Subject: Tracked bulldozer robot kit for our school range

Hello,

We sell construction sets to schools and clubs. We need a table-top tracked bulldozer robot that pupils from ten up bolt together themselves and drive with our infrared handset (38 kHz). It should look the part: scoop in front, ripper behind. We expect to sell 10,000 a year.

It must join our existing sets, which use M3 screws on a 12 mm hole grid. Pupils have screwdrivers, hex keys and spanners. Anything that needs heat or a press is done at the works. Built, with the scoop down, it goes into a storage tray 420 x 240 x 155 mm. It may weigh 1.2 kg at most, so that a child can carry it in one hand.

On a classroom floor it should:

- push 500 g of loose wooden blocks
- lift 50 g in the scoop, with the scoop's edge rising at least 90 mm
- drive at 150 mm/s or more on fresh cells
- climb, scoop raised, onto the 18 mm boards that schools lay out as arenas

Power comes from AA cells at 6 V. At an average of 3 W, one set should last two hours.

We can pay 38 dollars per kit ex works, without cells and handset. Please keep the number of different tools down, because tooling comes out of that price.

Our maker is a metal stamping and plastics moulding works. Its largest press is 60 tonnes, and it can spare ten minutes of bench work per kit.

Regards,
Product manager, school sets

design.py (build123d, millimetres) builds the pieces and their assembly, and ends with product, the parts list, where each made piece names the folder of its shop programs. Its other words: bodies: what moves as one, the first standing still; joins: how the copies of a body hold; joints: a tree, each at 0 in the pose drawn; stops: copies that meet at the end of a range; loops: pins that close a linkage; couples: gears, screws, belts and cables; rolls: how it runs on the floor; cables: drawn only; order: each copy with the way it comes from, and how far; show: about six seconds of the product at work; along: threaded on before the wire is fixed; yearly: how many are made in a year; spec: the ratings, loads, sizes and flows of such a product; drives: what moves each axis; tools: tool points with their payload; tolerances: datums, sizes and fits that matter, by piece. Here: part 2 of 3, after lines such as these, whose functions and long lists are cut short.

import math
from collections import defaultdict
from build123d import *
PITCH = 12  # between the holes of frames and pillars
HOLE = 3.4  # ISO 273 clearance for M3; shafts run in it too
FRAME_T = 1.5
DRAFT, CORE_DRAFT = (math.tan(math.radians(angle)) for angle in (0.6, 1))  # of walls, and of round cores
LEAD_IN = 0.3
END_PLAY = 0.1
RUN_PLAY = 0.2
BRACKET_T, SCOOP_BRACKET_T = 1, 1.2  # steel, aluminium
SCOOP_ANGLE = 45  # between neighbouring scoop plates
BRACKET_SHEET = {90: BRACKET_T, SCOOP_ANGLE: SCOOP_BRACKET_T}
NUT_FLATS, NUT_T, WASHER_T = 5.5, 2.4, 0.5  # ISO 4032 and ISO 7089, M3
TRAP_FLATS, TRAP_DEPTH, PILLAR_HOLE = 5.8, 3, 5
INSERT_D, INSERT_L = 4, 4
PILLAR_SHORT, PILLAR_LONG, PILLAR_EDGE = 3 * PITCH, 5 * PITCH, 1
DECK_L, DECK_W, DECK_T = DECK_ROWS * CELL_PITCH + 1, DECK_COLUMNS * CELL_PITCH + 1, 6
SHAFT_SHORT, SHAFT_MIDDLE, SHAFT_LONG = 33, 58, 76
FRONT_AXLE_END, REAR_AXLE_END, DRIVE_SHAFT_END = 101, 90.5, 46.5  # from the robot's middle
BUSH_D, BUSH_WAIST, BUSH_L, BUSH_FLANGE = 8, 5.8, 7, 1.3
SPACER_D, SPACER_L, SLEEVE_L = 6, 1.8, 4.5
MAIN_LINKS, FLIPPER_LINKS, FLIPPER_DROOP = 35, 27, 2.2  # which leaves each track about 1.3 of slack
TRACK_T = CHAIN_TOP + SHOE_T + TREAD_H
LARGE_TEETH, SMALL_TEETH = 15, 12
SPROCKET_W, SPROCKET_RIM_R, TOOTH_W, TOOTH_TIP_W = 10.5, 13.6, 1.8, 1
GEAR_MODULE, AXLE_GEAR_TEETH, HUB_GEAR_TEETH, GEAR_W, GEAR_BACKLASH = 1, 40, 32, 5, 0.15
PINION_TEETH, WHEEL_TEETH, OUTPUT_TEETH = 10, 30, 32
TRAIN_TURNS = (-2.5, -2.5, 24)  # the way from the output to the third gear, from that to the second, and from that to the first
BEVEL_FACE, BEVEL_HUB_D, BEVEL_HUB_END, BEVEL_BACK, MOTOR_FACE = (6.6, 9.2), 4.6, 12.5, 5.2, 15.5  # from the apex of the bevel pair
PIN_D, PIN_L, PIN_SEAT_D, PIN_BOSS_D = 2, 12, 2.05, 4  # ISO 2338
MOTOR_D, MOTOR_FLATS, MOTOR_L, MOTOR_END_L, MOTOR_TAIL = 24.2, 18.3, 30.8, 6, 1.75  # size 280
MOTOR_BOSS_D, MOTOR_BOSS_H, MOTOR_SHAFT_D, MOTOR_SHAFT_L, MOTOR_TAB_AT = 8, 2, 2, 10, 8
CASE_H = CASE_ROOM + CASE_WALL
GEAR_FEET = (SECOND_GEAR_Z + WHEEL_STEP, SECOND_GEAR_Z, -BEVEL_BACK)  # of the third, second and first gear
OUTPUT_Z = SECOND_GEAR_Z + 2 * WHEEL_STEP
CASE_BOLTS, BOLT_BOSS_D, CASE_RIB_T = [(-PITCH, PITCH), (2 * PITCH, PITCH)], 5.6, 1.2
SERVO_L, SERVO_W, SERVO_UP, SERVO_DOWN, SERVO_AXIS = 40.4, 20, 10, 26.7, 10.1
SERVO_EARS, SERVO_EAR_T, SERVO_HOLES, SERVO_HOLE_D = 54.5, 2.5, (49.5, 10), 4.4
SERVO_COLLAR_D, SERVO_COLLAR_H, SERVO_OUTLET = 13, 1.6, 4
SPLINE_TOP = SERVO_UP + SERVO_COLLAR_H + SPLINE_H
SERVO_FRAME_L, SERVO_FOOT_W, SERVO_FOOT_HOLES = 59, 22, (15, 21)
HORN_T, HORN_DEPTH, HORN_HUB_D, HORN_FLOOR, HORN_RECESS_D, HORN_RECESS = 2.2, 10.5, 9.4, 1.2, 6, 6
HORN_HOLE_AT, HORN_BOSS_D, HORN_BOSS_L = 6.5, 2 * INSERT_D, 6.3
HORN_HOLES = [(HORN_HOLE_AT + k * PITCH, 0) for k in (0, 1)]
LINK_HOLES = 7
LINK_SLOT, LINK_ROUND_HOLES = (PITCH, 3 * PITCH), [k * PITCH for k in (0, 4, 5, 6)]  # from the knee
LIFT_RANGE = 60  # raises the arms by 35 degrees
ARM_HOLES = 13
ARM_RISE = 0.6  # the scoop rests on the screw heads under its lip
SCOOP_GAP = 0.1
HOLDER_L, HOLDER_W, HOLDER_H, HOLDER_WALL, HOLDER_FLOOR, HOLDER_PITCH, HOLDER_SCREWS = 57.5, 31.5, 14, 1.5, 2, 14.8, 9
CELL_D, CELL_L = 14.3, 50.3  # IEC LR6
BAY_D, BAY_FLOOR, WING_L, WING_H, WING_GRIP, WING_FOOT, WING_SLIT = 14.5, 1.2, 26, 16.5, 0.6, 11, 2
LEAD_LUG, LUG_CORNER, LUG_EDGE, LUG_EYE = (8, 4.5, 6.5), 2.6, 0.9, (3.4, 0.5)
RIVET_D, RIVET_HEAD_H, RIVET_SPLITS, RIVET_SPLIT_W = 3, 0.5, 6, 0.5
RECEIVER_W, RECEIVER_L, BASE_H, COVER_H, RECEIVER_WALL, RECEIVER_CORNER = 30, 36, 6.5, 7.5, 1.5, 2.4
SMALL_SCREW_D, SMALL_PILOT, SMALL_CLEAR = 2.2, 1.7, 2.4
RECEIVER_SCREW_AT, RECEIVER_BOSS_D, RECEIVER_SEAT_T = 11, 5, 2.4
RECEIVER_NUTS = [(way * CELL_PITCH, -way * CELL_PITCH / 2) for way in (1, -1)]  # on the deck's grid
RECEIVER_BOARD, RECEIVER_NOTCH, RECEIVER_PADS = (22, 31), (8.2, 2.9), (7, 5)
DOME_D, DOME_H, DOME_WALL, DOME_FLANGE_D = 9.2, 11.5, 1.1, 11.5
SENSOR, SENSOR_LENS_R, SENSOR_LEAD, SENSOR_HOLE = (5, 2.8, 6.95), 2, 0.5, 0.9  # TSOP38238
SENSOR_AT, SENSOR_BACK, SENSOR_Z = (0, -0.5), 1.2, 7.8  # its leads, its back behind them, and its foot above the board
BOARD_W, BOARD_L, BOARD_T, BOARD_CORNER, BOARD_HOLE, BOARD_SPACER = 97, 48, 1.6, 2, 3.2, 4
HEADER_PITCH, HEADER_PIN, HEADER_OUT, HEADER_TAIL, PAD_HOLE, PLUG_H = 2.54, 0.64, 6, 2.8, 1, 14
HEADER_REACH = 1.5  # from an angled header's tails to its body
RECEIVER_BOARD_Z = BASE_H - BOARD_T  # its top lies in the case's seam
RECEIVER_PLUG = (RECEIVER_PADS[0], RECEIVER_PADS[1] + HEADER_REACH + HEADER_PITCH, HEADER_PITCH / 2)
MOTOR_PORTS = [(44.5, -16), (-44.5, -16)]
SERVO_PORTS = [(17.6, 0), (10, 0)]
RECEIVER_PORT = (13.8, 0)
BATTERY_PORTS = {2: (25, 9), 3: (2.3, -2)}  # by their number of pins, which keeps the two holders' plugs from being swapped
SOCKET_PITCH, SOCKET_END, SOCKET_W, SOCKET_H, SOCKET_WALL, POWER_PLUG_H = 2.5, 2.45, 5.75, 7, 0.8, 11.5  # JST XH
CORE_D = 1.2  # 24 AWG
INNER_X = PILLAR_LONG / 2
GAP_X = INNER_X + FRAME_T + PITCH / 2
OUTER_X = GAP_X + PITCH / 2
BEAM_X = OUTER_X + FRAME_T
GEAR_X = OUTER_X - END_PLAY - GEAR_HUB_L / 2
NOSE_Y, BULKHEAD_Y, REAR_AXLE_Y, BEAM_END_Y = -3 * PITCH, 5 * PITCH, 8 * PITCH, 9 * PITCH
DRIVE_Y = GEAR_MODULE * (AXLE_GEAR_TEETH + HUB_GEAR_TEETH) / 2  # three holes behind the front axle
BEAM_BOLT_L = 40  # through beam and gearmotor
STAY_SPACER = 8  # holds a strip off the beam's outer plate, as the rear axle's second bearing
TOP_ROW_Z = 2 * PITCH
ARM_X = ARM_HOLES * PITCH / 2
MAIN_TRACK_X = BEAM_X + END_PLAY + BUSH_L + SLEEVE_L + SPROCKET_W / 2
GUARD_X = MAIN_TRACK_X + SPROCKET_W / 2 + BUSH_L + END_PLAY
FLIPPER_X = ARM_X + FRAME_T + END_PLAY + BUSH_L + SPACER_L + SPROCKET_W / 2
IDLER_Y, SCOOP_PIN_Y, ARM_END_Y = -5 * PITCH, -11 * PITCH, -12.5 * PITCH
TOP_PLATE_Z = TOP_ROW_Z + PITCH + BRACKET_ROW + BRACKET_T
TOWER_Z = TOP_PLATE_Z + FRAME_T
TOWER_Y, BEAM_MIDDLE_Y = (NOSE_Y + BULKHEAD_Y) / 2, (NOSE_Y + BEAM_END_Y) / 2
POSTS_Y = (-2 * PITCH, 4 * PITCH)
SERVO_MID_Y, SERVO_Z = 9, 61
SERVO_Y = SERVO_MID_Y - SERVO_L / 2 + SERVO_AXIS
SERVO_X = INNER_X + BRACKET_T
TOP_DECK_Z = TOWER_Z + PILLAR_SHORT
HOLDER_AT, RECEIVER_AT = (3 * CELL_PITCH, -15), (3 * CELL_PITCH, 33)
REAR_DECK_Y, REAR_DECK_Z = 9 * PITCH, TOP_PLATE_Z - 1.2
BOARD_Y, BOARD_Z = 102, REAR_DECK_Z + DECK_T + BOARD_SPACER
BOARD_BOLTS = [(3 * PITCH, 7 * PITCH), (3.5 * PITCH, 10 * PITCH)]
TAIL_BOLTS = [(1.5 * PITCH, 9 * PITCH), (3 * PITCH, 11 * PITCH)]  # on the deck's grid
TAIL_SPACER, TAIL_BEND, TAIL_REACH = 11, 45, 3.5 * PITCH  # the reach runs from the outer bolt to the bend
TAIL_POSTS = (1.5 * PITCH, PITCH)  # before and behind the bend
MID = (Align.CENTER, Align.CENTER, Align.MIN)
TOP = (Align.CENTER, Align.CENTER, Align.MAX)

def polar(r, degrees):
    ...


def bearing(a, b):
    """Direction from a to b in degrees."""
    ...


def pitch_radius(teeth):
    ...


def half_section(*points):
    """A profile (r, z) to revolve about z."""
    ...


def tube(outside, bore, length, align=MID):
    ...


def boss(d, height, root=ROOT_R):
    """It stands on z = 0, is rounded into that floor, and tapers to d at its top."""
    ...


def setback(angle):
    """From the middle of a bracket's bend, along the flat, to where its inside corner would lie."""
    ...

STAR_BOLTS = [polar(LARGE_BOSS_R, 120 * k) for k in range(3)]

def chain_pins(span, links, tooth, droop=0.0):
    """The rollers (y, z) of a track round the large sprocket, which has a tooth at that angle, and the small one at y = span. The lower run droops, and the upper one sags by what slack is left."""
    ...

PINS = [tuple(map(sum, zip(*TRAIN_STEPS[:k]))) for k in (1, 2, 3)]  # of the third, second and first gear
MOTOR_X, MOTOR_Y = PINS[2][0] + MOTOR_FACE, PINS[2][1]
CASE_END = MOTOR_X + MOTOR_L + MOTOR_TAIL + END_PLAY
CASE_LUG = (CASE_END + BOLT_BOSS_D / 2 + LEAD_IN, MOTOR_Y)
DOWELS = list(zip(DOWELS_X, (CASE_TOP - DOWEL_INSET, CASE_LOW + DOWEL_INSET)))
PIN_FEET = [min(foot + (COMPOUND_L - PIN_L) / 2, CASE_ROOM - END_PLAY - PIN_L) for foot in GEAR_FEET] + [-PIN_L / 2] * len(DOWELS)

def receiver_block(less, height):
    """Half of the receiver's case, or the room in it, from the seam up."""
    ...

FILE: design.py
def make_receiver_base():
    """z = 0 is the seam."""
    with BuildPart() as base:
        add(receiver_block(0, BASE_H))
        chamfer(base.faces().sort_by(Axis.Z)[-1].edges(), LEAD_IN)
        add(receiver_block(RECEIVER_WALL, BASE_H), mode=Mode.SUBTRACT)
        mirror(about=Plane.XY, mode=Mode.REPLACE)
        with Locations(*[(0, way * RECEIVER_SCREW_AT, -BASE_H) for way in (1, -1)]):
            with Locations((0, 0, RECEIVER_WALL)):
                add(boss(RECEIVER_BOSS_D + 2, RECEIVER_BOARD_Z - RECEIVER_WALL))
            Cone(2.35, 2.25, RECEIVER_BOARD_Z - RECEIVER_SEAT_T, align=MID, mode=Mode.SUBTRACT)
            Hole(SMALL_CLEAR / 2)
        with Locations(*[(*at, RECEIVER_WALL - BASE_H) for at in RECEIVER_NUTS]):  # traps for the nuts that hold it on the deck
            add(boss(TRAP_FLATS + 2 * RECEIVER_WALL, NUT_T))
        with BuildSketch(Plane.XY.offset(RECEIVER_WALL - BASE_H)):
            with Locations(*RECEIVER_NUTS):
                RegularPolygon(TRAP_FLATS / 2, 6, major_radius=False)
        extrude(amount=NUT_T, mode=Mode.SUBTRACT)
        with Locations(*RECEIVER_NUTS):
            Hole(HOLE / 2)
    return base.part


def make_receiver_cover():
    with BuildPart() as cover:
        add(receiver_block(0, COVER_H))
        chamfer(cover.faces().sort_by(Axis.Z)[0].edges() + cover.faces().sort_by(Axis.Z)[-1].edges(), LEAD_IN)
        add(receiver_block(RECEIVER_WALL, COVER_H), mode=Mode.SUBTRACT)
        with Locations(*[(0, way * RECEIVER_SCREW_AT) for way in (1, -1)]):
            with Locations(Location((0, 0, COVER_H - RECEIVER_WALL), (180, 0, 0))):
                add(boss(RECEIVER_BOSS_D, COVER_H - RECEIVER_WALL))
            Cylinder(SMALL_PILOT / 2, COVER_H - RECEIVER_WALL / 1.5, align=MID, mode=Mode.SUBTRACT)
        Hole(DOME_D / 2)
        with Locations((RECEIVER_PADS[0], RECEIVER_L / 2, 0)):  # the plug's way in
            Box(RECEIVER_NOTCH[0], 3 * RECEIVER_WALL, RECEIVER_NOTCH[1], align=MID, mode=Mode.SUBTRACT)
    return cover.part


def dome_profile(less):
    """The dome's outside, or with less its inside; z = 0 is the top of its flange."""
    r, rise = (DOME_D - RUN_PLAY) / 2 - less, RECEIVER_WALL + DOME_H - less
    crown = r - (rise - r) * DRAFT
    with BuildSketch(Plane.XZ) as profile:
        with BuildLine():
            Polyline((0, rise), (0, -DOME_WALL), (r, -DOME_WALL), (r, RECEIVER_WALL), (crown, rise - crown))
            RadiusArc((crown, rise - crown), (0, rise), -crown)
        make_face()
    return profile.sketch


def make_receiver_dome():
    with BuildPart() as dome:
        revolve(dome_profile(0))
        Cylinder(DOME_FLANGE_D / 2, DOME_WALL, align=TOP)
        revolve(dome_profile(DOME_WALL), mode=Mode.SUBTRACT)
    return dome.part


def make_receiver_board():
    with BuildPart() as board:
        with BuildSketch():
            RectangleRounded(*RECEIVER_BOARD, 1)
            with GridLocations(0, 2 * RECEIVER_SCREW_AT, 1, 2):
                Circle(SMALL_CLEAR / 2, mode=Mode.SUBTRACT)
            with Locations(RECEIVER_PADS):
                with GridLocations(HEADER_PITCH, 0, 3, 1):
                    Circle(PAD_HOLE / 2, mode=Mode.SUBTRACT)
            with Locations(SENSOR_AT):
                with GridLocations(HEADER_PITCH, 0, 3, 1):
                    Circle(SENSOR_HOLE / 2, mode=Mode.SUBTRACT)
        extrude(amount=BOARD_T)
    return board.part


def make_infrared_sensor():
    """It stands on its leads, so high that its lens looks out of the dome over the case, toward +y."""
    wide, thick, high = SENSOR
    with BuildPart() as sensor:
        with Locations((0, thick / 2 - SENSOR_BACK, SENSOR_Z)):
            Box(*SENSOR, align=MID)
        with Locations((0, thick - SENSOR_BACK, SENSOR_Z + high - wide / 2)):
            Sphere(SENSOR_LENS_R)
        with Locations((0, 0, SENSOR_Z + SENSOR_LEAD)):
            with GridLocations(HEADER_PITCH, 0, 3, 1):
                Box(SENSOR_LEAD, SENSOR_LEAD, SENSOR_Z + SENSOR_LEAD + HEADER_TAIL, align=TOP)
    return sensor.part


BOARD_HOLES = [(way * x, y - BOARD_Y) for x, y in BOARD_BOLTS for way in (1, -1)]


def pin_row(count, pitch=HEADER_PITCH):
    return [(k - (count - 1) / 2) * pitch for k in range(count)]


def make_controller_board():
    pads = [(x, y + dy) for ports, count in ((MOTOR_PORTS, 2), ([*SERVO_PORTS, RECEIVER_PORT], 3)) for x, y in ports for dy in pin_row(count)]
    pads += [(x + dx, y) for count, (x, y) in BATTERY_PORTS.items() for dx in pin_row(count, SOCKET_PITCH)]
    with BuildPart() as board:
        with BuildSketch():
            RectangleRounded(BOARD_W, BOARD_L, BOARD_CORNER)
            with Locations(*BOARD_HOLES):
                Circle(BOARD_HOLE / 2, mode=Mode.SUBTRACT)
            with Locations(*pads):
                Circle(PAD_HOLE / 2, mode=Mode.SUBTRACT)
        extrude(amount=BOARD_T)
    return board.part


def header(count):
    with BuildPart() as strip:
        Box(HEADER_PITCH, count * HEADER_PITCH, HEADER_PITCH, align=MID)
        with Locations(*[(0, y, -HEADER_TAIL) for y in pin_row(count)]):
            Box(HEADER_PIN, HEADER_PIN, HEADER_TAIL + HEADER_PITCH + HEADER_OUT, align=MID)
    return strip.part


def plug(count):
    with BuildPart() as housing:
        Box(HEADER_PITCH, count * HEADER_PITCH, PLUG_H, align=MID)
        with Locations(*[(0, y) for y in pin_row(count)]):
            Box(HEADER_PIN - 0.04, HEADER_PIN - 0.04, HEADER_OUT + 1, align=MID, mode=Mode.SUBTRACT)
            with Locations((0, 0, PLUG_H)):
                Box(1.7, 1.7, 2, align=TOP, mode=Mode.SUBTRACT)
    return housing.part


def make_motor_header():
    return header(2)


def make_signal_header():
    return header(3)


def make_angled_header():
    """The tails stand on x, and the pins point to +y."""
    axis = HEADER_PITCH / 2
    with BuildPart() as strip:
        with Locations((0, HEADER_REACH + axis)):
            Box(3 * HEADER_PITCH, HEADER_PITCH, HEADER_PITCH, align=MID)
        with Locations(*[(x, 0, axis + HEADER_PIN / 2) for x in pin_row(3)]):
            Box(HEADER_PIN, HEADER_PIN, axis + HEADER_PIN / 2 + HEADER_TAIL, align=TOP)
            Box(HEADER_PIN, HEADER_REACH + HEADER_PITCH + HEADER_OUT, HEADER_PIN, align=(Align.CENTER, Align.MIN, Align.MAX))
    return strip.part


def make_motor_plug():
    return plug(2)


def make_signal_plug():
    return plug(3)


def socket_inside(count):
    return (count - 1) * SOCKET_PITCH + 2 * (SOCKET_END - SOCKET_WALL), SOCKET_W - 2 * SOCKET_WALL


def battery_socket(count):
    with BuildPart() as socket:
        Box(*[size + 2 * SOCKET_WALL for size in socket_inside(count)], SOCKET_H, align=MID)
        with Locations((0, 0, 2 * SOCKET_WALL)):
            Box(*socket_inside(count), SOCKET_H, align=MID, mode=Mode.SUBTRACT)
            with Locations((0, -SOCKET_W / 2, 1)):  # keyway
                Box(2, 3 * SOCKET_WALL, SOCKET_H, align=MID, mode=Mode.SUBTRACT)
        with Locations(*[(x, 0, -HEADER_TAIL) for x in pin_row(count, SOCKET_PITCH)]):
            Box(HEADER_PIN, HEADER_PIN, HEADER_TAIL + SOCKET_H - 1, align=MID)
    return socket.part


def battery_plug(count):
    with BuildPart() as housing:
        Box(*[size + 0.04 for size in socket_inside(count)], POWER_PLUG_H, align=MID)
        with Locations((0, SOCKET_WALL - SOCKET_W / 2, 1.2)):  # key
            Box(1.8, 1.6 * SOCKET_WALL, POWER_PLUG_H / 2, align=MID)
        with Locations(*[(x, 0) for x in pin_row(count, SOCKET_PITCH)]):
            Box(HEADER_PIN, HEADER_PIN, SOCKET_H, align=MID, mode=Mode.SUBTRACT)
            with Locations((0, 0, POWER_PLUG_H)):
                Box(1.7, 1.7, 2, align=TOP, mode=Mode.SUBTRACT)
    return housing.part


def make_battery_socket():
    return battery_socket(2)


def make_wide_battery_socket():
    return battery_socket(3)


def make_battery_plug():
    return battery_plug(2)


def make_wide_battery_plug():
    return battery_plug(3)


CELL_Z = BAY_FLOOR + CELL_D / 2
CELL_WAYS = [(way * HOLDER_PITCH / 2, -way) for way in (1, -1)]  # x of each cell, and the way along y that its plus points; the plus rivet lies at +x, by the lead to pin 1 of its socket
CONTACT_Y = HOLDER_L / 2 - HOLDER_WALL
CONTACT_T = 0.4


def make_cell_holder():
    """The cells lie along y, and snap under a wing that is slit free in each side wall. On the end at -y a rounded lug grips the two leads."""
    side, bay = HOLDER_W / 2, HOLDER_PITCH / 2
    with BuildPart() as tray:
        with BuildSketch():
            RectangleRounded(HOLDER_W, HOLDER_L, 1)
        extrude(amount=HOLDER_H)
        with BuildSketch(Plane.XZ):
            with Locations((0, CELL_Z)):
                Rectangle(HOLDER_PITCH + BAY_D, HOLDER_H, align=(Align.CENTER, Align.MIN))
            with Locations((0, CELL_Z / 2)):
                Rectangle(HOLDER_PITCH, HOLDER_H, align=(Align.CENTER, Align.MIN))
        extrude(amount=CONTACT_Y, both=True, mode=Mode.SUBTRACT)
        with BuildSketch(Plane.YZ):
            with Locations((0, WING_FOOT)):
                RectangleRounded(WING_L + 2 * WING_SLIT, HOLDER_H, WING_SLIT / 2, align=(Align.CENTER, Align.MIN))
        extrude(amount=side, both=True, mode=Mode.SUBTRACT)
        with BuildSketch(Plane.XZ):
            with BuildLine():
                lip = bay + CELL_D / 2 - WING_GRIP
                Polyline((lip + 0.5, WING_H), (lip, WING_H), (lip, CELL_Z), (side, CELL_Z), (side, WING_FOOT))
                TangentArc((side, WING_FOOT), (lip + 0.5, WING_H), tangent=(0, 1))
            make_face()
            mirror(about=Plane.YZ)
        extrude(amount=WING_L / 2, both=True)
        with Locations(*[Location((x, 0, CELL_Z), (90, 0, 0)) for x, _ in CELL_WAYS]):
            Cylinder(BAY_D / 2, 2 * CONTACT_Y, mode=Mode.SUBTRACT)
        with GridLocations(HOLDER_W, 0, 2, 1):  # the mould reaches the wings through these
            Box(4, WING_L, 2.6, align=MID, mode=Mode.SUBTRACT)
        with Locations(*[(0, way * HOLDER_SCREWS, HOLDER_FLOOR) for way in (1, -1)]):
            CounterSinkHole(HOLE / 2, 3.36, counter_sink_angle=90)
            Cylinder(3.36, CELL_Z, align=MID, mode=Mode.SUBTRACT)
        with BuildSketch(Plane.XZ.offset(HOLDER_L / 2)):
            with Locations((0, CELL_Z)):
                RectangleRounded(LEAD_LUG[0], LEAD_LUG[2], LUG_CORNER)
        extrude(amount=LEAD_LUG[1])
        fillet(tray.faces().sort_by(Axis.Y)[0].edges(), LUG_EDGE)
        with Locations(Location((0, -HOLDER_L / 2 - LEAD_LUG[1], CELL_Z), (90, 0, 0))):
            Hole(LUG_EYE[0] / 2, LUG_EYE[1])
        with Locations((0, -HOLDER_L / 2 - LEAD_LUG[1] / 2, CELL_Z)):
            with GridLocations(LEAD_LUG[0] / 2, 0, 2, 1):
                Cylinder(CORE_D / 2 + 0.1, LEAD_LUG[2], mode=Mode.SUBTRACT)
        with Locations(*[Location((x, -CONTACT_Y, CELL_Z), (-90, 0, 0)) for x, _ in CELL_WAYS]):
            Hole(RIVET_D / 2, HOLDER_WALL)
    return tray.part


def make_cell_contacts():
    """A plate at each cell's plus and a conical spring, which the cell presses back, at its minus. A strap joins the two at +y; at -y each has a rivet with its lead."""
    rise = 2 * (CONTACT_Y - CONTACT_T) - CELL_L + 0.05
    coil = Helix(rise / 2.5, rise, 3.3, cone_angle=-math.degrees(math.atan(1.3 / rise)))
    with BuildPart() as spring:
        with BuildSketch(Plane(coil @ 0, z_dir=coil % 0)):
            Circle(0.3)
        sweep(path=coil, is_frenet=True)
    with BuildPart() as contacts:
        with Locations(*[Location((x, way * (CONTACT_Y - CONTACT_T / 2), CELL_Z), (90, 0, 0)) for x, _ in CELL_WAYS for way in (1, -1)]):
            Cylinder(4.3, CONTACT_T)
        with Locations((0, CONTACT_Y - CONTACT_T / 2, CELL_Z)):
            Box(HOLDER_PITCH, CONTACT_T, RIVET_D)
        with Locations(*[Location((x, -way * (CONTACT_Y - CONTACT_T + 0.05), CELL_Z), (-90 * way, 0, 0)) for x, way in CELL_WAYS]):
            add(spring.part)
        with Locations(*[Location((x, -CONTACT_Y, CELL_Z), (90, 0, 0)) for x, _ in CELL_WAYS]):
            Cylinder(RIVET_D / 2, HOLDER_WALL, align=MID)
            with Locations((0, 0, HOLDER_WALL)):
                Cylinder(0.8 * RIVET_D, RIVET_HEAD_H, align=MID)
                Cylinder(RIVET_D / 3, 2, mode=Mode.SUBTRACT)
                with PolarLocations(RIVET_D / 2, RIVET_SPLITS):  # it is split into a star
                    Box(RIVET_D, RIVET_SPLIT_W, RIVET_HEAD_H, align=MID, mode=Mode.SUBTRACT)
    return contacts.part


def make_cell():
    with BuildPart() as cell:
        Cylinder(CELL_D / 2, CELL_L - 1.2, align=MID)
        chamfer(cell.edges().filter_by(GeomType.CIRCLE), 0.4)
        Cylinder(2.55, CELL_L, align=MID)
    return cell.part


# ---------------------------------------------------------------- fasteners
def cross_screw(d, length, head_d, head_h, point=0.0):
    """A pan head with a cross recess; a tapping screw has a point."""
    r, rim = d / 2, head_d / 2
    tip = [(r * 0.2, -length), (r, point - length)] if point else [(r - 0.35, -length), (r, 0.35 - length)]
    with BuildPart() as screw:
        with BuildSketch(Plane.XZ):
            with BuildLine():
                Polyline((0.5 * rim, head_h), (0, head_h), (0, -length), *tip, (r, 0), (rim, 0), (rim, 0.45 * head_h))
                RadiusArc((rim, 0.45 * head_h), (0.5 * rim, head_h), -0.65 * rim)
            make_face()
        revolve()
        with Locations(Pos(0, 0, head_h), Location((0, 0, head_h), (0, 0, 90))):
            Box(0.9 * rim, 0.22 * d, 0.6 * head_h, align=TOP, mode=Mode.SUBTRACT)
    return screw.part


def make_screw(length):
    return cross_screw(3, length, 5.6, 2.4)


def make_case_screw():
    return cross_screw(SMALL_SCREW_D, 9.5, 4.2, 1.8, 1.75)


def socket_screw(*head, key=2):
    with BuildPart() as screw:
        revolve(half_section(*head))
        with BuildSketch(Plane.XY.offset(head[0][1])):
            RegularPolygon(key / 2, 6, major_radius=False)
        extrude(amount=-1.1, mode=Mode.SUBTRACT)
    return screw.part


def make_horn_screw():
    return socket_screw((0, 1.65), (0, -5), (1.5, -5), (1.5, 0), (2.85, 0), (2.85, 0.25), (2.4, 0.9), (1.3, 1.65))


def make_holder_screw():
    return socket_screw((0, 0), (0, -12), (1.5, -12), (1.5, -1.86), (3.36, 0))


def make_beam_bolt():
    return socket_screw((0, 3), (0, -BEAM_BOLT_L), (1.5, -BEAM_BOLT_L), (1.5, 0), (2.75, 0), (2.75, 2.7), (2.5, 3), key=2.5)


def make_nut():
    with BuildPart() as nut:
        with BuildSketch():
            RegularPolygon(NUT_FLATS / 2, 6, major_radius=False)
        extrude(amount=NUT_T)
        Hole(1.5)
    return nut.part


def make_washer():
    return tube(7, 3.2, WASHER_T)


def make_insert():
    return tube(INSERT_D, 3, INSERT_L, TOP)


def make_board_spacer():
    return tube(6, 3.2, BOARD_SPACER)


def make_tail_spacer():
    return tube(7, 3.2, TAIL_SPACER)


def make_beam_spacer():
    return tube(6, 3.2, PITCH)


def make_stay_spacer():
    return tube(6, 3.2, STAY_SPACER)


def make_gear_pin():
    with BuildPart() as pin:
        Cylinder(PIN_D / 2, PIN_L, align=MID)
        chamfer(pin.edges().filter_by(GeomType.CIRCLE), 0.2)
    return pin.part


# ---------------------------------------------------------------- the pose
AXLE_Z = pitch_radius(LARGE_TEETH) + TRACK_T
LEAN = math.degrees(math.asin((pitch_radius(LARGE_TEETH) - pitch_radius(SMALL_TEETH)) / REAR_AXLE_Y))
BODY = Location((0, 0, AXLE_Z), (-LEAN, 0, 0))
ARM_TURN = LEAN - ARM_RISE  # of the arms against the body
ARM = BODY * Rot(ARM_TURN, 0, 0)
AXLE_TURN = LEAN - 90  # one sprocket bolt is at the bottom
MAIN_PINS = chain_pins(REAR_AXLE_Y, MAIN_LINKS, AXLE_TURN)
FLIPPER_PINS = chain_pins(IDLER_Y, FLIPPER_LINKS, AXLE_TURN - ARM_TURN, FLIPPER_DROOP)

# The lift is a four-bar linkage: servo, knee, scoop pin, front axle.
CRANK_L, RISER_L = LINK_ROUND_HOLES[-1] + HORN_HOLE_AT, (LINK_HOLES - 1) * PITCH
SCOOP_PIN, SERVO_AT = polar(SCOOP_PIN_Y, ARM_TURN), (SERVO_Y, SERVO_Z)
LIFT_SPAN = math.dist(SCOOP_PIN, SERVO_AT)
RISER_TURN = bearing(SCOOP_PIN, SERVO_AT) + math.degrees(math.acos((RISER_L**2 + LIFT_SPAN**2 - CRANK_L**2) / (2 * RISER_L * LIFT_SPAN)))
KNEE = tuple(a + b for a, b in zip(SCOOP_PIN, polar(RISER_L, RISER_TURN)))
CRANK_TURN = bearing(KNEE, SERVO_AT)
HORN_X = SERVO_X + SPLINE_TOP + HORN_FLOOR + HORN_RECESS
RISER_X = HORN_X + FRAME_T + SLEEVE_L + 2 * END_PLAY


def lift_stop():
    """The servo's angle at which a rising link lands on the edge of the scoop's tie. The arms hang there, short of where the knees would straighten."""
    edge = (PILLAR_SHORT / 2, PITCH / 2)
    turn = bearing((0, 0), edge) + math.degrees(math.asin(PITCH / 2 / math.hypot(*edge)))
    reach, servo = math.dist((-SCOOP_PIN_Y, 0), polar(RISER_L, turn)), math.hypot(*SERVO_AT)
    return CRANK_TURN - bearing((0, 0), SERVO_AT) + math.degrees(math.acos((CRANK_L**2 + servo**2 - reach**2) / (2 * CRANK_L * servo)))


# ---------------------------------------------------------------- copies, joins and order of assembly
places, bodies, joins = defaultdict(list), defaultdict(list), []
SIDES = {"left": 1, "right": -1}
UP, DOWN, FORWARD, REARWARD = (0, 0, 1), (0, 0, -1), (0, -1, 0), (0, 1, 0)
FLIP = Rot(180, 0, 0)


def spot(at, up, along=None, base=BODY):
    """A place whose z points along up and whose x along the given way."""
    return base * Plane(origin=at, x_dir=along, z_dir=up).location


def across(side, x, y, z, turn=0, base=BODY):
    """A place on one side of the robot: its z points outward, and its x is turned up from the rear."""
    return spot((side * x, y, z), (side, 0, 0), (0, *polar(1, turn)), base)


def point(place):
    return [round(v, 3) + 0.0 for v in place.position]


def way_of(place):
    return [round(v, 5) + 0.0 for v in Plane(place).z_dir]


def copy(name, place, body="frame"):
    places[name].append(place)
    bodies[body].append(f"{name}-{len(places[name])}")
    return bodies[body][-1]


def fit(steps, name, *where, body="frame", way=None, travel=12):
    """Adds copies as one step; unless a way is given, they come along their own z."""
    names = [copy(name, place, body) for place in where]
    steps.append({"put": names, "from": way_of(way or where[0]), "travel": travel})
    return names if len(names) > 1 else names[0]


def fit_group(steps, name, own_steps, way, travel=40):
    steps += [{"group": name, "steps": own_steps}, {"put": ["@" + name], "from": way_of(way), "travel": travel}]


def screws(steps, length, *heads, body="frame"):
    return fit(steps, f"Screw M3x{length}", *heads, body=body, travel=length + 1)


def nuts(steps, grip, *heads, body="frame"):
    return fit(steps, "Nut", *[head * Pos(0, 0, -grip) * FLIP for head in heads], body=body, travel=4)


def bolts(steps, length, grip, *heads, body="frame"):
    screws(steps, length, *heads, body=body)
    nuts(steps, grip, *heads, body=body)


def pressed(steps, name, place, on, body, **how):
    joins.append([new := fit(steps, name, place, body=body, **how), on, "press"])
    return new


TRAP_GRIP = PITCH - TRAP_DEPTH


def fit_pillar(steps, place, way, inserts=(), traps=(), body="frame", long=False):
    """A pillar with inserts in the given ends (+1, -1), and a nut for each screw that enters at a mouth in traps."""
    own, length = [], PILLAR_LONG if long else PILLAR_SHORT
    block = fit(own, "Long pillar" if long else "Short pillar", place, body=body)
    for end in inserts:
        pressed(own, "Insert", place * Pos(0, 0, end * length / 2) * Rot(90 - 90 * end, 0, 0), block, body, travel=6)
    for mouth in traps:
        nuts(own, TRAP_GRIP, mouth, body=body)
    fit_group(steps, block.lower(), own, way) if len(own) > 1 else steps.append({"put": [block], "from": way_of(way), "travel": 20})
    return block


def meshing(turn, teeth, other_teeth, toward):
    """The angle of a tooth of the other gear, which lies in that direction."""
    return toward + 180 + 180 / other_teeth - (turn - toward) * teeth / other_teeth


order, joints, couples, loops, stops, drives, wheels = [], [], [], [], [], [], []


def hinge(name, on, place, axis=(1, 0, 0), **more):
    joints.append({"name": name, "type": "hinge", "on": on, "moves": name, "at": point(place), "axis": list(axis), **more})


def small_sprocket_turn(pins, y):
    outermost = max(pins, key=lambda pin: pin[0] * y)
    return bearing((y, 0), outermost) + 180 / SMALL_TEETH


REAR_TURN, IDLER_TURN = small_sprocket_turn(MAIN_PINS, REAR_AXLE_Y), small_sprocket_turn(FLIPPER_PINS, IDLER_Y)


DRIVE_TURN = meshing(AXLE_TURN, AXLE_GEAR_TEETH, HUB_GEAR_TEETH, 0)


def build_gearmotor(name, side):
    """It lies on the inside of the beam: on the left by its lid, and on the right by its case. The motor is at the rear, where its weight holds the tail down against the loaded scoop. Gives its steps."""
    seam, steps = across(1, side * (INNER_X - CASE_H), DRIVE_Y, 0), []
    at = lambda pin, z, turn=0: seam * Location((*pin, z), (0, 0, turn))
    turns = [DRIVE_TURN]
    for teeth, toward in zip((OUTPUT_TEETH, WHEEL_TEETH, WHEEL_TEETH), TRAIN_TURNS):
        turns.append(meshing(turns[-1], teeth, PINION_TEETH, toward))
    names = [f"{name} {part}" for part in ("drive shaft", "third gear", "second gear", "first gear", "rotor")]
    apex = spot((*PINS[2], 0), (-1, 0, 0), (0, 1, 0), seam)
    fit(steps, "Gearcase", seam)
    fit(steps, "Gear pin", *[at(pin, foot) for pin, foot in zip(PINS + DOWELS, PIN_FEET)], travel=20)
    train = [fit(steps, "Bevel gear", at(PINS[2], 0, turns[3]), body=names[3], travel=18)]
    for k in (1, 0):
        train.insert(0, fit(steps, "Compound gear", at(PINS[k], GEAR_FEET[k], turns[k + 1]), body=names[k + 1], travel=15))
    train.insert(0, fit(steps, "Output gear", at((0, 0), OUTPUT_Z, DRIVE_TURN), body=names[0], travel=22))
    motor = [copy("Motor", apex * Pos(0, 0, -MOTOR_FACE)), copy("Motor shaft", apex * Pos(0, 0, -MOTOR_FACE), names[4])]
    own, spin = [{"put": motor, "from": way_of(apex), "travel": 12}], 90 + 180 / PINION_TEETH - turns[3] * WHEEL_TEETH / PINION_TEETH
    train.append(pressed(own, "Motor pinion", apex * Rot(0, 0, spin), motor[1], names[4], travel=10))
    fit_group(steps, f"{name} motor", own, seam, 20)
    fit(steps, "Gearcase lid", seam, travel=12)
    bolts(steps, 25, 2 * CASE_H, across(side, INNER_X, DRIVE_Y + CASE_LUG[0], CASE_LUG[1]))
    for joint, pin in zip(names, ((0, 0), *PINS)):
        hinge(joint, "frame", at(pin, 0))
    hinge(names[4], "frame", apex * Pos(0, 0, -MOTOR_FACE), way_of(apex * FLIP))
    for k, teeth in enumerate((-OUTPUT_TEETH, -WHEEL_TEETH, -WHEEL_TEETH, WHEEL_TEETH)):
        couples.append({"follows": names[k + 1], "drive": names[k], "ratio": teeth / PINION_TEETH, "between": [train[k + 1], train[k]]})
    # The motor gives 0.002 N m at its best, and 0.0036 at the 0.83 A that its bridge allows. With the gears in the beam it is 108 to 1, and five meshes pass on 66 %.
    drives.append({"joint": f"{name} drive", "by": motor, "rated": 0.14, "peak": 0.25, "speed": 480, "brake": False})
    return steps

def build_outer_plate(name, side):
    """The beam's outer plate, with the rear axle between it and a strip on two spacers. Gives its steps and that axle."""
    steps, idler = [], f"{name} rear idler"
    on_rear = lambda x: across(side, x, REAR_AXLE_Y, 0, REAR_TURN)
    stays = [across(side, BEAM_X, REAR_AXLE_Y - k * PITCH, 0) for k in (1, 2)]
    fit(steps, "Frame 2x13", across(side, OUTER_X, BEAM_MIDDLE_Y, PITCH / 2))
    axle = fit(steps, "Rear axle", on_rear(REAR_AXLE_END - SHAFT_MIDDLE), body=idler, travel=15)
    fit_bush(steps, on_rear(OUTER_X) * FLIP, axle, idler)
    screws(steps, 14, *stays)
    fit(steps, "Stay spacer", *[head * Pos(0, 0, -FRAME_T) * FLIP for head in stays], travel=14)
    fit(steps, "Frame 1x3", across(side, OUTER_X - STAY_SPACER, REAR_AXLE_Y - PITCH, 0) * FLIP, travel=8)
    nuts(steps, STAY_SPACER + 2 * FRAME_T, *stays)
    hinge(idler, "frame", on_rear(OUTER_X))
    return steps, axle


def build_beam(name, side):
    """A side beam with its gearmotor, and the pair of gears between its plates that turns the front axle. Gives its steps and its two axles."""
    steps, out, drive, shaft_body = [], across(side, 0, 0, 0), f"{name} drive", f"{name} drive shaft"
    outside = lambda y, z: across(side, BEAM_X, y, z)
    (near, z), (far, _) = CASE_BOLTS
    hinge(drive, "frame", across(side, GAP_X, 0, 0))
    couples.append(mesh := {"follows": shaft_body, "drive": drive, "ratio": -AXLE_GEAR_TEETH / HUB_GEAR_TEETH})
    fit(steps, "Frame 3x9", across(side, INNER_X, TOWER_Y, PITCH))
    fit_group(steps, f"{name} gearmotor", build_gearmotor(name, side), out * FLIP, 10)
    bolts(steps, 25, FRAME_T + 2 * CASE_H, across(side, INNER_X + FRAME_T, DRIVE_Y + near, z))
    stub = fit(steps, "Short shaft", across(side, DRIVE_SHAFT_END - SHAFT_SHORT, DRIVE_Y, 0, DRIVE_TURN), body=shaft_body, travel=22)
    pinion = pressed(steps, "Drive gear", across(side, GEAR_X, DRIVE_Y, 0, DRIVE_TURN) * FLIP, stub, shaft_body, way=out, travel=16)
    axle = fit(steps, "Front axle", across(side, FRONT_AXLE_END - SHAFT_LONG, 0, 0, AXLE_TURN), body=drive)
    mesh["between"] = [pinion, pressed(steps, "Axle gear", across(side, GEAR_X, 0, 0, AXLE_TURN) * FLIP, axle, drive, way=out, travel=72)]
    fit_pillar(steps, spot((side * GAP_X, NOSE_Y, PITCH), UP, (side, 0, 0)), out)
    fit_pillar(steps, spot((side * GAP_X, BULKHEAD_Y, TOP_ROW_Z), REARWARD, (side, 0, 0)), out, traps=[across(side, OUTER_X, BULKHEAD_Y + PITCH, TOP_ROW_Z, 90)])
    fit(steps, "Beam spacer", across(side, INNER_X + FRAME_T, DRIVE_Y + far, z))
    plate, rear_axle = build_outer_plate(name, side)
    fit_group(steps, f"{name} outer plate", plate, out, 60)
    bolts(steps, 18, BEAM_X - INNER_X, outside(NOSE_Y, 0))
    fit(steps, "Beam bolt", outside(DRIVE_Y + far, z), travel=BEAM_BOLT_L + 1)
    nuts(steps, BEAM_X - INNER_X + 2 * CASE_H, outside(DRIVE_Y + far, z))
    fit(steps, "Frame 1x13", across(side, OUTER_X, BEAM_MIDDLE_Y, TOP_ROW_Z))
    screws(steps, 14, outside(BULKHEAD_Y + PITCH, TOP_ROW_Z))
    ends = [outside(BEAM_END_Y, z) for z in (PITCH, TOP_ROW_Z)]  # a strip behind them ties the beam's two outer plates together
    screws(steps, 6, *ends)
    fit(steps, "Frame 1x3", across(side, OUTER_X, BEAM_END_Y, PITCH, 90) * FLIP, travel=5)
    nuts(steps, 2 * FRAME_T, *ends)
    return steps, (axle, rear_axle)


def bracket_place(corner, first_leg, inward, angle=90, base=BODY):
    """A bracket by its inside corner, the way its first leg runs from there, and the way that this leg's inner face looks."""
    return spot(corner, inward, tuple(-v for v in first_leg), base) * Pos(setback(angle), 0, -BRACKET_SHEET[angle])


def build_tower():
    """Top plate, body brackets, servos and posts. Gives its steps, and each servo's case and output."""
    steps, servos, plate_top = [], {}, lambda x, y, z=0: spot((x, y, TOWER_Z + z), UP, (1, 0, 0))
    under = lambda x, y, z=0: spot((x, y, TOP_PLATE_Z - z), DOWN, (1, 0, 0))
    fit(steps, "Frame 5x9", spot((0, TOWER_Y, TOP_PLATE_Z), UP, REARWARD))
    for y, inward, bolt_y in ((NOSE_Y - PITCH / 2, REARWARD, POSTS_Y[0]), (BULKHEAD_Y + PITCH / 2, FORWARD, POSTS_Y[1])):
        fit(steps, "Bracket 90", *[bracket_place((side * 1.5 * PITCH, y, TOP_PLATE_Z - BRACKET_T), inward, DOWN) for side in (1, -1)])
        bolts(steps, 6, BRACKET_T + FRAME_T, *[under(side * 2 * PITCH, bolt_y, BRACKET_T) for side in (1, -1)])
    for name, side in SIDES.items():
        fit(steps, "Servo frame", bracket_place((side * INNER_X, SERVO_MID_Y, TOWER_Z + BRACKET_T), (-side, 0, 0), UP))
        feet = [(1, -SERVO_FOOT_HOLES[1]), (2, -SERVO_FOOT_HOLES[1]), (2, SERVO_FOOT_HOLES[0])]
        bolts(steps, 6, BRACKET_T + FRAME_T, *[plate_top(side * k * PITCH, SERVO_MID_Y + y, BRACKET_T) for k, y in feet])
    for name, side in SIDES.items():
        servos[name] = [copy("Servo case", across(side, SERVO_X, *SERVO_AT, 180)), copy("Servo output", across(side, SERVO_X, *SERVO_AT, 180 + CRANK_TURN), f"{name} lift")]
        steps.append({"put": servos[name], "from": way_of(across(side, 0, 0, 0)), "travel": 30})
        ears = [(SERVO_MID_Y + way * SERVO_HOLES[0] / 2, SERVO_Z - way * SERVO_HOLES[1] / 2) for way in (1, -1)]
        bolts(steps, 8, SERVO_EAR_T + BRACKET_T, *[across(side, SERVO_X + SERVO_EAR_T, *ear) for ear in ears])
        steps[-1] = {"put": steps[-1]["put"], "path": [[-side * 5, 0, 0], [0, 0, 30]]}  # the nuts go down behind the frame
    for y in POSTS_Y:
        fit_pillar(steps, plate_top(0, y, PILLAR_SHORT / 2), BODY, inserts=(1, -1))
    screws(steps, 6, *[under(0, y) for y in POSTS_Y])
    return steps, servos


def fit_bush(steps, face, shaft_copy, body, play=END_PLAY, travel=12):
    """A bush with its slit end toward a face, whose z looks at it."""
    pressed(steps, "Bush", face * Pos(0, 0, play + BUSH_L) * FLIP, shaft_copy, body, way=face, travel=travel)


def fit_large_sprocket(steps, side, x, axle, body):
    """A sprocket plate, bolted to a gear as its hub. Gives the plate."""
    own, place = [], across(side, x - FRAME_T / 2, 0, 0, AXLE_TURN)
    hub = fit(own, "Hub gear", place * FLIP * Pos(0, 0, GEAR_W / 2), body=body)
    plate = fit(own, "Sprocket plate", place, body=body)
    bolts(own, 10, GEAR_W + FRAME_T, *[place * Pos(*at, -GEAR_W) * FLIP for at in STAR_BOLTS], body=body)
    fit_group(steps, plate.lower(), own, place, 55)
    joins.append([hub, axle, "press"])
    return plate


def fit_track(steps, name, place, body):
    """It is drawn over its two sprockets."""
    loop = copy(name, place, body)
    steps.append({"put": [loop], "in_place": "wound"})
    return loop


def fit_main_track(steps, name, side, axle, rear_axle):
    drive, idler, beside = f"{name} drive", f"{name} rear idler", BEAM_X + END_PLAY
    on_front = lambda x: across(side, x, 0, 0, AXLE_TURN)
    on_rear = lambda x: across(side, x, REAR_AXLE_Y, 0, REAR_TURN)
    fit_bush(steps, on_rear(BEAM_X), rear_axle, idler, travel=50)
    fit(steps, "Sleeve", on_rear(beside + BUSH_L), body=idler, travel=42)
    small = pressed(steps, "Small sprocket", on_rear(MAIN_TRACK_X), rear_axle, idler, travel=40)
    fit(steps, "Sleeve", on_front(beside - END_PLAY / 2), body=drive, travel=60)
    large = fit_large_sprocket(steps, side, MAIN_TRACK_X, axle, drive)
    fit(steps, "Sleeve", on_front(MAIN_TRACK_X + FRAME_T / 2), body=drive, travel=42)
    loop = fit_track(steps, "Main track", BODY * Pos(side * MAIN_TRACK_X, 0, 0), "frame")
    fit_bush(steps, on_front(MAIN_TRACK_X + SPROCKET_W / 2), axle, drive, 0, 36)
    fit_bush(steps, on_rear(MAIN_TRACK_X + SPROCKET_W / 2), rear_axle, idler, 0, 26)
    fit(steps, "Frame 1x9", across(side, GUARD_X, REAR_AXLE_Y / 2, 0), travel=30)  # hangs on both axles, and holds them apart against the track's pull
    fit_bush(steps, on_rear(GUARD_X + FRAME_T), rear_axle, idler, travel=20)
    fit(steps, "Spacer", on_front((GUARD_X + FRAME_T + ARM_X - SPACER_L) / 2), travel=28)
    couples.append({"follows": idler, "drive": drive, "between": [small, large], "belt": loop})
    wheels.append([drive, large])


def scoop_plates():
    """The middle of each plate's rear face, from the back plate down to the lip: z looks into the scoop, y up along the plate."""
    half = PITCH + SCOOP_GAP + FRAME_T * math.tan(math.radians(SCOOP_ANGLE / 2))
    plates, corners = [spot((0, ARM_END_Y, PITCH / 2), FORWARD, (1, 0, 0), ARM)], []
    for _ in range(2):
        corners.append(plates[-1] * Pos(0, -half, 0))
        plates.append(corners[-1] * Rot(-SCOOP_ANGLE, 0, 0) * Pos(0, -half, 0))
    return plates, corners


def build_scoop():
    """Gives its steps, its lip and its tie."""
    steps, (plates, corners) = [], scoop_plates()
    hole = lambda plate, column, row, z=FRAME_T: plates[plate] * Pos(column * PITCH, row * PITCH / 2, z)
    both = lambda *columns: [side * column for column in columns for side in (1, -1)]
    grip = FRAME_T + SCOOP_BRACKET_T
    fit(steps, "Frame 2x13", plates[1], body="arms")
    for corner, columns in zip(corners, ((1, 2), (3, 4))):
        seats = [bracket_place((x * PITCH, 0, 0), REARWARD, UP, SCOOP_ANGLE, corner) for x in both(sum(columns) / 2)]
        fit(steps, "Bracket 135", *seats, body="arms", way=plates[1] * FLIP)
        bolts(steps, 6, grip, *[hole(1, column, 1) for column in both(*columns)], body="arms")
    lip = fit(steps, "Frame 2x13", plates[2], body="arms", way=plates[2] * Rot(90, 0, 0), travel=30)
    bolts(steps, 6, grip, *[hole(2, column, 1, -SCOOP_BRACKET_T) * FLIP for column in both(3, 4)], body="arms")
    fit(steps, "Frame 2x13", plates[0], body="arms", way=plates[0] * Rot(-90, 0, 0), travel=30)
    bolts(steps, 6, grip, *[hole(0, column, 1) for column in both(1, 2)], body="arms")
    for side in (1, -1):
        traps = [across(side, ARM_X, SCOOP_PIN_Y + way * PITCH, 0, 90, ARM) for way in (1, -1)]
        fit_pillar(steps, spot((side * (ARM_X - PITCH / 2), SCOOP_PIN_Y, 0), REARWARD, (side, 0, 0), ARM), plates[0] * FLIP, (1, -1), traps, "arms")
    tie = plates[0] * Pos(0, -PITCH / 2, -PILLAR_SHORT) * FLIP
    strip = fit(steps, "Frame 1x13", tie, body="arms")
    for ends in ([hole(0, column, -1) for column in both(6)], [tie * Pos(column * PITCH, 0, FRAME_T) for column in both(6)]):
        fit(steps, "Washer", *ends, body="arms", travel=3)
        screws(steps, 6, *[end * Pos(0, 0, WASHER_T) for end in ends], body="arms")
    return steps, lip, strip


def fit_arms(steps):
    """The first arm goes on its axle, the scoop is bolted to it, and the second arm follows. Gives the scoop's lip and tie."""
    for side in (1, -1):
        fit(steps, "Frame 1x13", across(side, ARM_X, (1 - ARM_HOLES) * PITCH / 2, 0, 0, ARM), body="arms", travel=25)
        if side > 0:
            scoop, lip, tie = build_scoop()
            fit_group(steps, "scoop", scoop, spot((0, 0, 0), FORWARD, base=ARM), 50)
        screws(steps, 14, *[across(side, ARM_X + FRAME_T, SCOOP_PIN_Y + way * PITCH, 0, 0, ARM) for way in (1, -1)], body="arms")
    hinge("arms", "frame", BODY, (-1, 0, 0))
    return lip, tie


def fit_flipper(steps, name, side, axle):
    front, idler, beside = f"{name} drive", f"{name} idler", ARM_X + FRAME_T + END_PLAY
    on_idler = lambda x: across(side, x, IDLER_Y, 0, IDLER_TURN, ARM)
    stub = fit(steps, "Short shaft", on_idler(FLIPPER_X + SPROCKET_W / 2 - SHAFT_SHORT), body=idler, travel=20)
    fit_bush(steps, on_idler(ARM_X) * FLIP, stub, idler, travel=15)  # the two bushes' flanges keep the idler square to the arm
    fit_bush(steps, on_idler(ARM_X + FRAME_T), stub, idler, travel=22)
    fit(steps, "Spacer", on_idler(beside + BUSH_L), body=idler, travel=15)
    small = pressed(steps, "Small sprocket", on_idler(FLIPPER_X), stub, idler)
    fit(steps, "Spacer", across(side, beside - END_PLAY / 2, 0, 0), body=front, travel=24)
    large = fit_large_sprocket(steps, side, FLIPPER_X, axle, front)
    loop = fit_track(steps, "Flipper track", ARM * Pos(side * FLIPPER_X, 0, 0), "arms")
    hinge(idler, "arms", on_idler(ARM_X))
    couples.append({"follows": idler, "drive": front, "between": [small, large], "belt": loop})


def fit_lift(steps, name, side, servo, tie):
    lift, knee = f"{name} lift", f"{name} knee"
    horn, riser = across(side, HORN_X, *SERVO_AT, 180 + CRANK_TURN), across(side, RISER_X, *SCOOP_PIN, RISER_TURN)
    on_pin, on_knee = lambda x: across(side, x, *SCOOP_PIN, 90), lambda x: across(side, x, *KNEE, 90)
    stub = fit(steps, "Short shaft", on_pin((RISER_X + ARM_X + FRAME_T - SHAFT_SHORT) / 2), body="arms", travel=30)
    fit_bush(steps, on_pin(ARM_X + FRAME_T), stub, "arms")
    fit(steps, "Sleeve", on_pin(RISER_X + FRAME_T + END_PLAY), body="arms", way=riser * FLIP, travel=15)
    link = fit(steps, "Frame 1x7", riser * Pos(RISER_L / 2, 0, 0), body=knee, way=riser * FLIP)
    fit_bush(steps, on_pin(RISER_X) * FLIP, stub, "arms")
    own = []
    lever = fit(own, "Servo horn", horn, body=lift)
    for at in HORN_HOLES:
        pressed(own, "Insert", horn * Pos(*at), lever, lift, travel=6)
    fit_group(steps, f"{name} horn", own, horn, 6)
    fit(steps, "Horn screw", horn * Pos(0, 0, -HORN_RECESS), body=lift, travel=12)
    fit(steps, "Slotted link", across(side, HORN_X, *KNEE, CRANK_TURN), body=lift, way=BODY, travel=25)
    screws(steps, 6, *[horn * Pos(*at, FRAME_T) for at in HORN_HOLES], body=lift)
    fit(steps, "Sleeve", on_knee(HORN_X + FRAME_T + END_PLAY), body=lift, way=BODY, travel=15)
    pin = fit(steps, "Knee pin", on_knee(RISER_X + FRAME_T + END_PLAY), body=lift, travel=16)
    fit_bush(steps, on_knee(HORN_X) * FLIP, pin, lift)
    low = round(lift_stop(), 2)
    hinge(lift, "frame", horn, (-1, 0, 0), range=[low, LIFT_RANGE])
    hinge(knee, lift, on_knee(RISER_X))
    loops.append({"between": [knee, "arms"], "at": point(riser), "axis": [1, 0, 0]})
    stops.append({"joint": lift, "at": low, "between": [link, tie]})
    # Both servos lift the same arms, so they must be trimmed alike and moved together.
    drives.append({"joint": lift, "by": servo, "rated": 0.13, "peak": 0.4, "speed": 300, "brake": False})


def build_tail(side):
    """Two pillars that stand on a long angled frame, under a short one. Each is square to its own leg of the frames, is screwed at both ends, and has a strip on its outer face, which reaches below as a tooth and still clears the floor on an 18 mm edge. Gives its steps."""
    steps, splay, foot = [], bearing(*TAIL_BOLTS), REAR_DECK_Z - TAIL_SPACER
    bend = [a + b for a, b in zip(TAIL_BOLTS[1], polar(TAIL_REACH, splay))]
    sided = lambda x, y, z=0: (side * x, y, z)  # the right tail mirrors the left one
    frame_at = lambda z: spot(sided(*bend, z + FRAME_T / 2), (0, 0, side), sided(*polar(1, splay))) * Pos(0, 0, -FRAME_T / 2)
    posts = [spot(sided(*[a + b for a, b in zip(bend, polar(along, leg))], foot + PILLAR_SHORT / 2), UP, sided(*polar(1, leg - 90)))
             for along, leg in ((-TAIL_POSTS[0], splay), (TAIL_POSTS[1], splay + TAIL_BEND))]
    fit(steps, "Long angled frame", frame_at(foot - FRAME_T))
    for post in posts:
        mouth = spot((PITCH / 2, 0, 0), (1, 0, 0), (0, 1, 0), post)
        fit_pillar(steps, post, BODY, (1, -1), [mouth])
        fit(steps, "Frame 1x3", mouth * Pos(0, -PITCH, 0) * Rot(0, 0, 90))
        screws(steps, 14, mouth * Pos(0, 0, FRAME_T))
    screws(steps, 6, *[post * FLIP * Pos(0, 0, PILLAR_SHORT / 2 + FRAME_T) for post in posts])
    fit(steps, "Short angled frame", frame_at(foot + PILLAR_SHORT), way=BODY)
    screws(steps, 6, *[post * Pos(0, 0, PILLAR_SHORT / 2 + FRAME_T) for post in posts])
    return steps


def fit_tail(steps, name, side):
    """Two bolts of its own hold it to the deck, and keep it from swinging. The inner one lies under the controller, with its head up."""
    inner, outer = [BODY * Pos(side * x, y, REAR_DECK_Z) for x, y in TAIL_BOLTS]
    fit(steps, "Tail spacer", inner * FLIP, outer * FLIP, travel=4)
    fit_group(steps, f"{name} tail", build_tail(side), BODY * FLIP, 20)
    for head in (inner * Pos(0, 0, DECK_T), outer * FLIP * Pos(0, 0, TAIL_SPACER + FRAME_T)):
        bolts(steps, 22, DECK_T + TAIL_SPACER + FRAME_T, head)


def on_board(x, y, z=0):
    return BODY * Pos(x, BOARD_Y + y, BOARD_Z + BOARD_T + z)


def fit_rear_deck(order):
    """Brackets, deck, tails and controller are joined aside, and bolted between the beams. Gives the controller's headers and sockets."""
    level, steps, own, ports = lambda x, y, z: BODY * Pos(x, y, z), [], [], []
    fit(steps, "Deck", level(0, REAR_DECK_Y, REAR_DECK_Z) * Rot(0, 0, 90))
    fit(steps, "Bracket 90", *[bracket_place((side * (OUTER_X - BRACKET_T), 7.5 * PITCH, REAR_DECK_Z - BRACKET_T), (-side, 0, 0), DOWN) for side in (1, -1)])
    bolts(steps, 10, DECK_T + BRACKET_T, *[level(side * 2 * PITCH, 8 * PITCH, REAR_DECK_Z + DECK_T) for side in (1, -1)])
    for name, side in SIDES.items():
        fit_tail(steps, name, side)
    fit(steps, "Board spacer", *[on_board(x, y, -BOARD_T - BOARD_SPACER) for x, y in BOARD_HOLES])
    board = fit(own, "Controller board", on_board(0, 0, -BOARD_T))
    for name, where in (("Motor header", MOTOR_PORTS), ("Signal header", [*SERVO_PORTS, RECEIVER_PORT]), ("Battery socket", [BATTERY_PORTS[2]]), ("Wide battery socket", [BATTERY_PORTS[3]])):
        fit(own, name, *[on_board(*at) for at in where], travel=5)
        ports.append(own[-1]["put"])
        joins.extend([port, board, "solder"] for port in ports[-1])
    fit_group(steps, "controller", own, BODY, 20)
    bolts(steps, 16, BOARD_T + BOARD_SPACER + DECK_T + BRACKET_T, *[on_board(x, y) for x, y in BOARD_HOLES[:2]])
    bolts(steps, 16, BOARD_T + BOARD_SPACER + DECK_T, *[on_board(x, y) for x, y in BOARD_HOLES[2:]])
    fit_group(order, "rear deck", steps, BODY, 50)
    for side in (1, -1):
        bolts(order, 6, FRAME_T + BRACKET_T, *[across(side, BEAM_X, k * PITCH, TOP_ROW_Z) for k in (7, 8)])
        order[-1] = {"put": order[-1]["put"], "path": [[-side * 5, 0, 0], [0, 32, 0], [0, 0, -50]]}  # the nuts come up behind the beam
    return ports


def build_receiver(seam):
    """Gives its steps and its header."""
    steps, own, lower = [], [], []
    cover = fit(steps, "Receiver cover", seam)
    joins.append([fit(steps, "Receiver dome", seam * Pos(0, 0, COVER_H - RECEIVER_WALL), way=seam * FLIP, travel=22), cover, "glue"])
    board = fit(own, "Receiver board", seam * Pos(0, 0, -BOARD_T))
    joins.append([port := fit(own, "Angled header", seam * Pos(*RECEIVER_PADS), travel=5), board, "solder"])
    joins.append([fit(own, "Infrared sensor", seam * Pos(*SENSOR_AT), travel=5), board, "solder"])
    fit_group(steps, "receiver circuit", own, seam * FLIP, 18)
    fit(lower, "Receiver base", seam)
    fit(lower, "Nut", *[seam * Pos(*at, RECEIVER_WALL - BASE_H) for at in RECEIVER_NUTS], travel=6)
    fit_group(steps, "receiver base", lower, seam * FLIP, 12)
    fit(steps, "Case screw", *[seam * Pos(0, way * RECEIVER_SCREW_AT, -BOARD_T - RECEIVER_SEAT_T) * FLIP for way in (1, -1)], travel=14)
    return steps, port


def fit_top_deck(steps):
    on_deck = lambda x, y, z=0: BODY * Pos(x, y, TOP_DECK_Z + DECK_T + z)
    own, seam = [], on_deck(*RECEIVER_AT, BASE_H)
    fit(own, "Deck", on_deck(0, TOWER_Y, -DECK_T))
    receiver, port = build_receiver(seam)
    fit_group(own, "receiver", receiver, BODY, 20)
    screws(own, 10, *[seam * Pos(*at, -BASE_H - DECK_T) * FLIP for at in RECEIVER_NUTS])
    fit_group(steps, "top deck", own, BODY, 20)
    pressed(steps, "Signal plug", spot(RECEIVER_PLUG, REARWARD, UP, seam), port, "frame", travel=16)
    screws(steps, 10, *[on_deck(0, y) for y in POSTS_Y])
    for side in (1, -1):
        tray = on_deck(side * HOLDER_AT[0], HOLDER_AT[1])
        unit = [copy("Cell holder", tray), copy("Cell contacts", tray)]
        steps.append({"put": unit, "from": way_of(tray), "travel": 15})
        heads = [tray * Pos(0, way * HOLDER_SCREWS, HOLDER_FLOOR) for way in (1, -1)]
        fit(steps, "Holder screw", *heads, travel=24)
        nuts(steps, HOLDER_FLOOR + DECK_T, *heads)
        cells = fit(steps, "Cell", *[spot((x, way * (CONTACT_Y - CONTACT_T - CELL_L), CELL_Z), (0, way, 0), base=tray) for x, way in CELL_WAYS], way=tray, travel=20)
        joins.extend([cell, unit[0], "snap"] for cell in cells)


def fit_plugs(steps, ports):
    kinds = (("Motor plug", HEADER_PITCH), ("Signal plug", HEADER_PITCH), ("Battery plug", 2 * SOCKET_WALL), ("Wide battery plug", 2 * SOCKET_WALL))
    for (name, z), sockets in zip(kinds, ports):
        for socket in sockets:
            piece, _, number = socket.rpartition("-")
            pressed(steps, name, places[piece][int(number) - 1] * Pos(0, 0, z), socket, "frame", travel=8)


axles = {}
for name, side in SIDES.items():
    beam, axles[name] = build_beam(name, side)
    fit_group(order, f"{name} beam", beam, across(side, 0, 0, 0), 50)
    if side > 0:
        for y, out in ((NOSE_Y, FORWARD), (BULKHEAD_Y, REARWARD)):
            mouths = [spot((k * PITCH, y + out[1] * PITCH / 2, TOP_ROW_Z), out, UP) for k in (-2, -1, 1, 2)]
            fit_pillar(order, spot((0, y, TOP_ROW_Z), (1, 0, 0), out), BODY, (1, -1), mouths, long=True)
    screws(order, 18, *[across(side, BEAM_X, y, TOP_ROW_Z) for y in (NOSE_Y, BULKHEAD_Y)])
tower, servos = build_tower()
fit_group(order, "tower", tower, BODY)
for y, out in ((NOSE_Y, FORWARD), (BULKHEAD_Y, REARWARD)):
    screws(order, 14, *[spot((k * PITCH, y + out[1] * (PITCH / 2 + BRACKET_T), TOP_ROW_Z), out) for k in (-2, -1, 1, 2)])
ports = fit_rear_deck(order)
for name, side in SIDES.items():
    fit_main_track(order, name, side, *axles[name])
lip, tie = fit_arms(order)
for name, side in SIDES.items():
    fit_flipper(order, name, side, axles[name][0])
    fit_lift(order, name, side, servos[name], tie)
fit_top_deck(order)
fit_plugs(order, ports)


# ---------------------------------------------------------------- leads
def lead(colours, start, end, *way):
    """Cores side by side, in the body's frame. start and end are each a point, the lead's heading there and the step from core to core."""
    path = [Vector(at) for at in (start[0], *way, end[0])]
    headings = [((b - a).normalized() + (c - b).normalized()).normalized() for a, b, c in zip(path, path[1:], path[2:])]
    headings = [Vector(start[1]), *headings, Vector(end[1])]
    steps = [Vector(start[2])]
    for before, after in zip(headings, headings[1:-1]):
        steps.append((steps[-1] - (before + after) * (steps[-1].dot(after) / (1 + before.dot(after)))).normalized() * (CORE_D + 0.05))
    steps.append(Vector(end[2]))
    return [{"d": CORE_D, "finish": f"{colour} plastic",
             "through": [["frame", point(BODY * Pos(at + step * k)), way_of(spot(at, heading))] for at, heading, step in zip(path, headings, steps)]}
            for k, colour in zip(pin_row(len(colours), 1), colours)]


def plug_mouth(port, height, step):
    return (port[0], BOARD_Y + port[1], BOARD_Z + BOARD_T + height - 1.5), DOWN, step


def servo_lead(side, port):
    outlet = (side * (SERVO_X + SERVO_OUTLET - SERVO_DOWN), SERVO_Y - SERVO_AXIS + 1, SERVO_Z), FORWARD, (0, 0, -CORE_D - 0.05)
    way = [(side * 9.5, -17.5, 68), (side * 11, -10, 75.5), (side * 11, 25, 75.5), (side * 11, 55, 75.5), (port[0], 80, 82), (port[0], 94, 82)]
    return lead(RIBBON, outlet, plug_mouth(port, HEADER_PITCH + PLUG_H, (0, HEADER_PITCH, 0)), *way)


def motor_lead(side, port):
    """From the motor's two tabs out through the case's notches, up and forward under the deck, and out between the rear brackets."""
    x, y = side * (INNER_X - CASE_H), DRIVE_Y + CASE_END
    tabs = (x, y - MOTOR_TAIL / 2, MOTOR_Y), REARWARD, (0, 0, -2 * MOTOR_TAB_AT)
    below = [(x, y + 12, 19), (side * 10, y + 5, 26), (side * 3, 108, 26), (side * 3, 84, 28)]
    above = [(side * 3.5, 73, 36), (side * 5, 70.5, 48), (side * 17, 69, 62), (side * 26, 73, 83), (side * 39, 81, 81)]
    return lead(("red", "black"), tabs, plug_mouth(port, HEADER_PITCH + PLUG_H, (0, HEADER_PITCH, 0)), *below, *above)
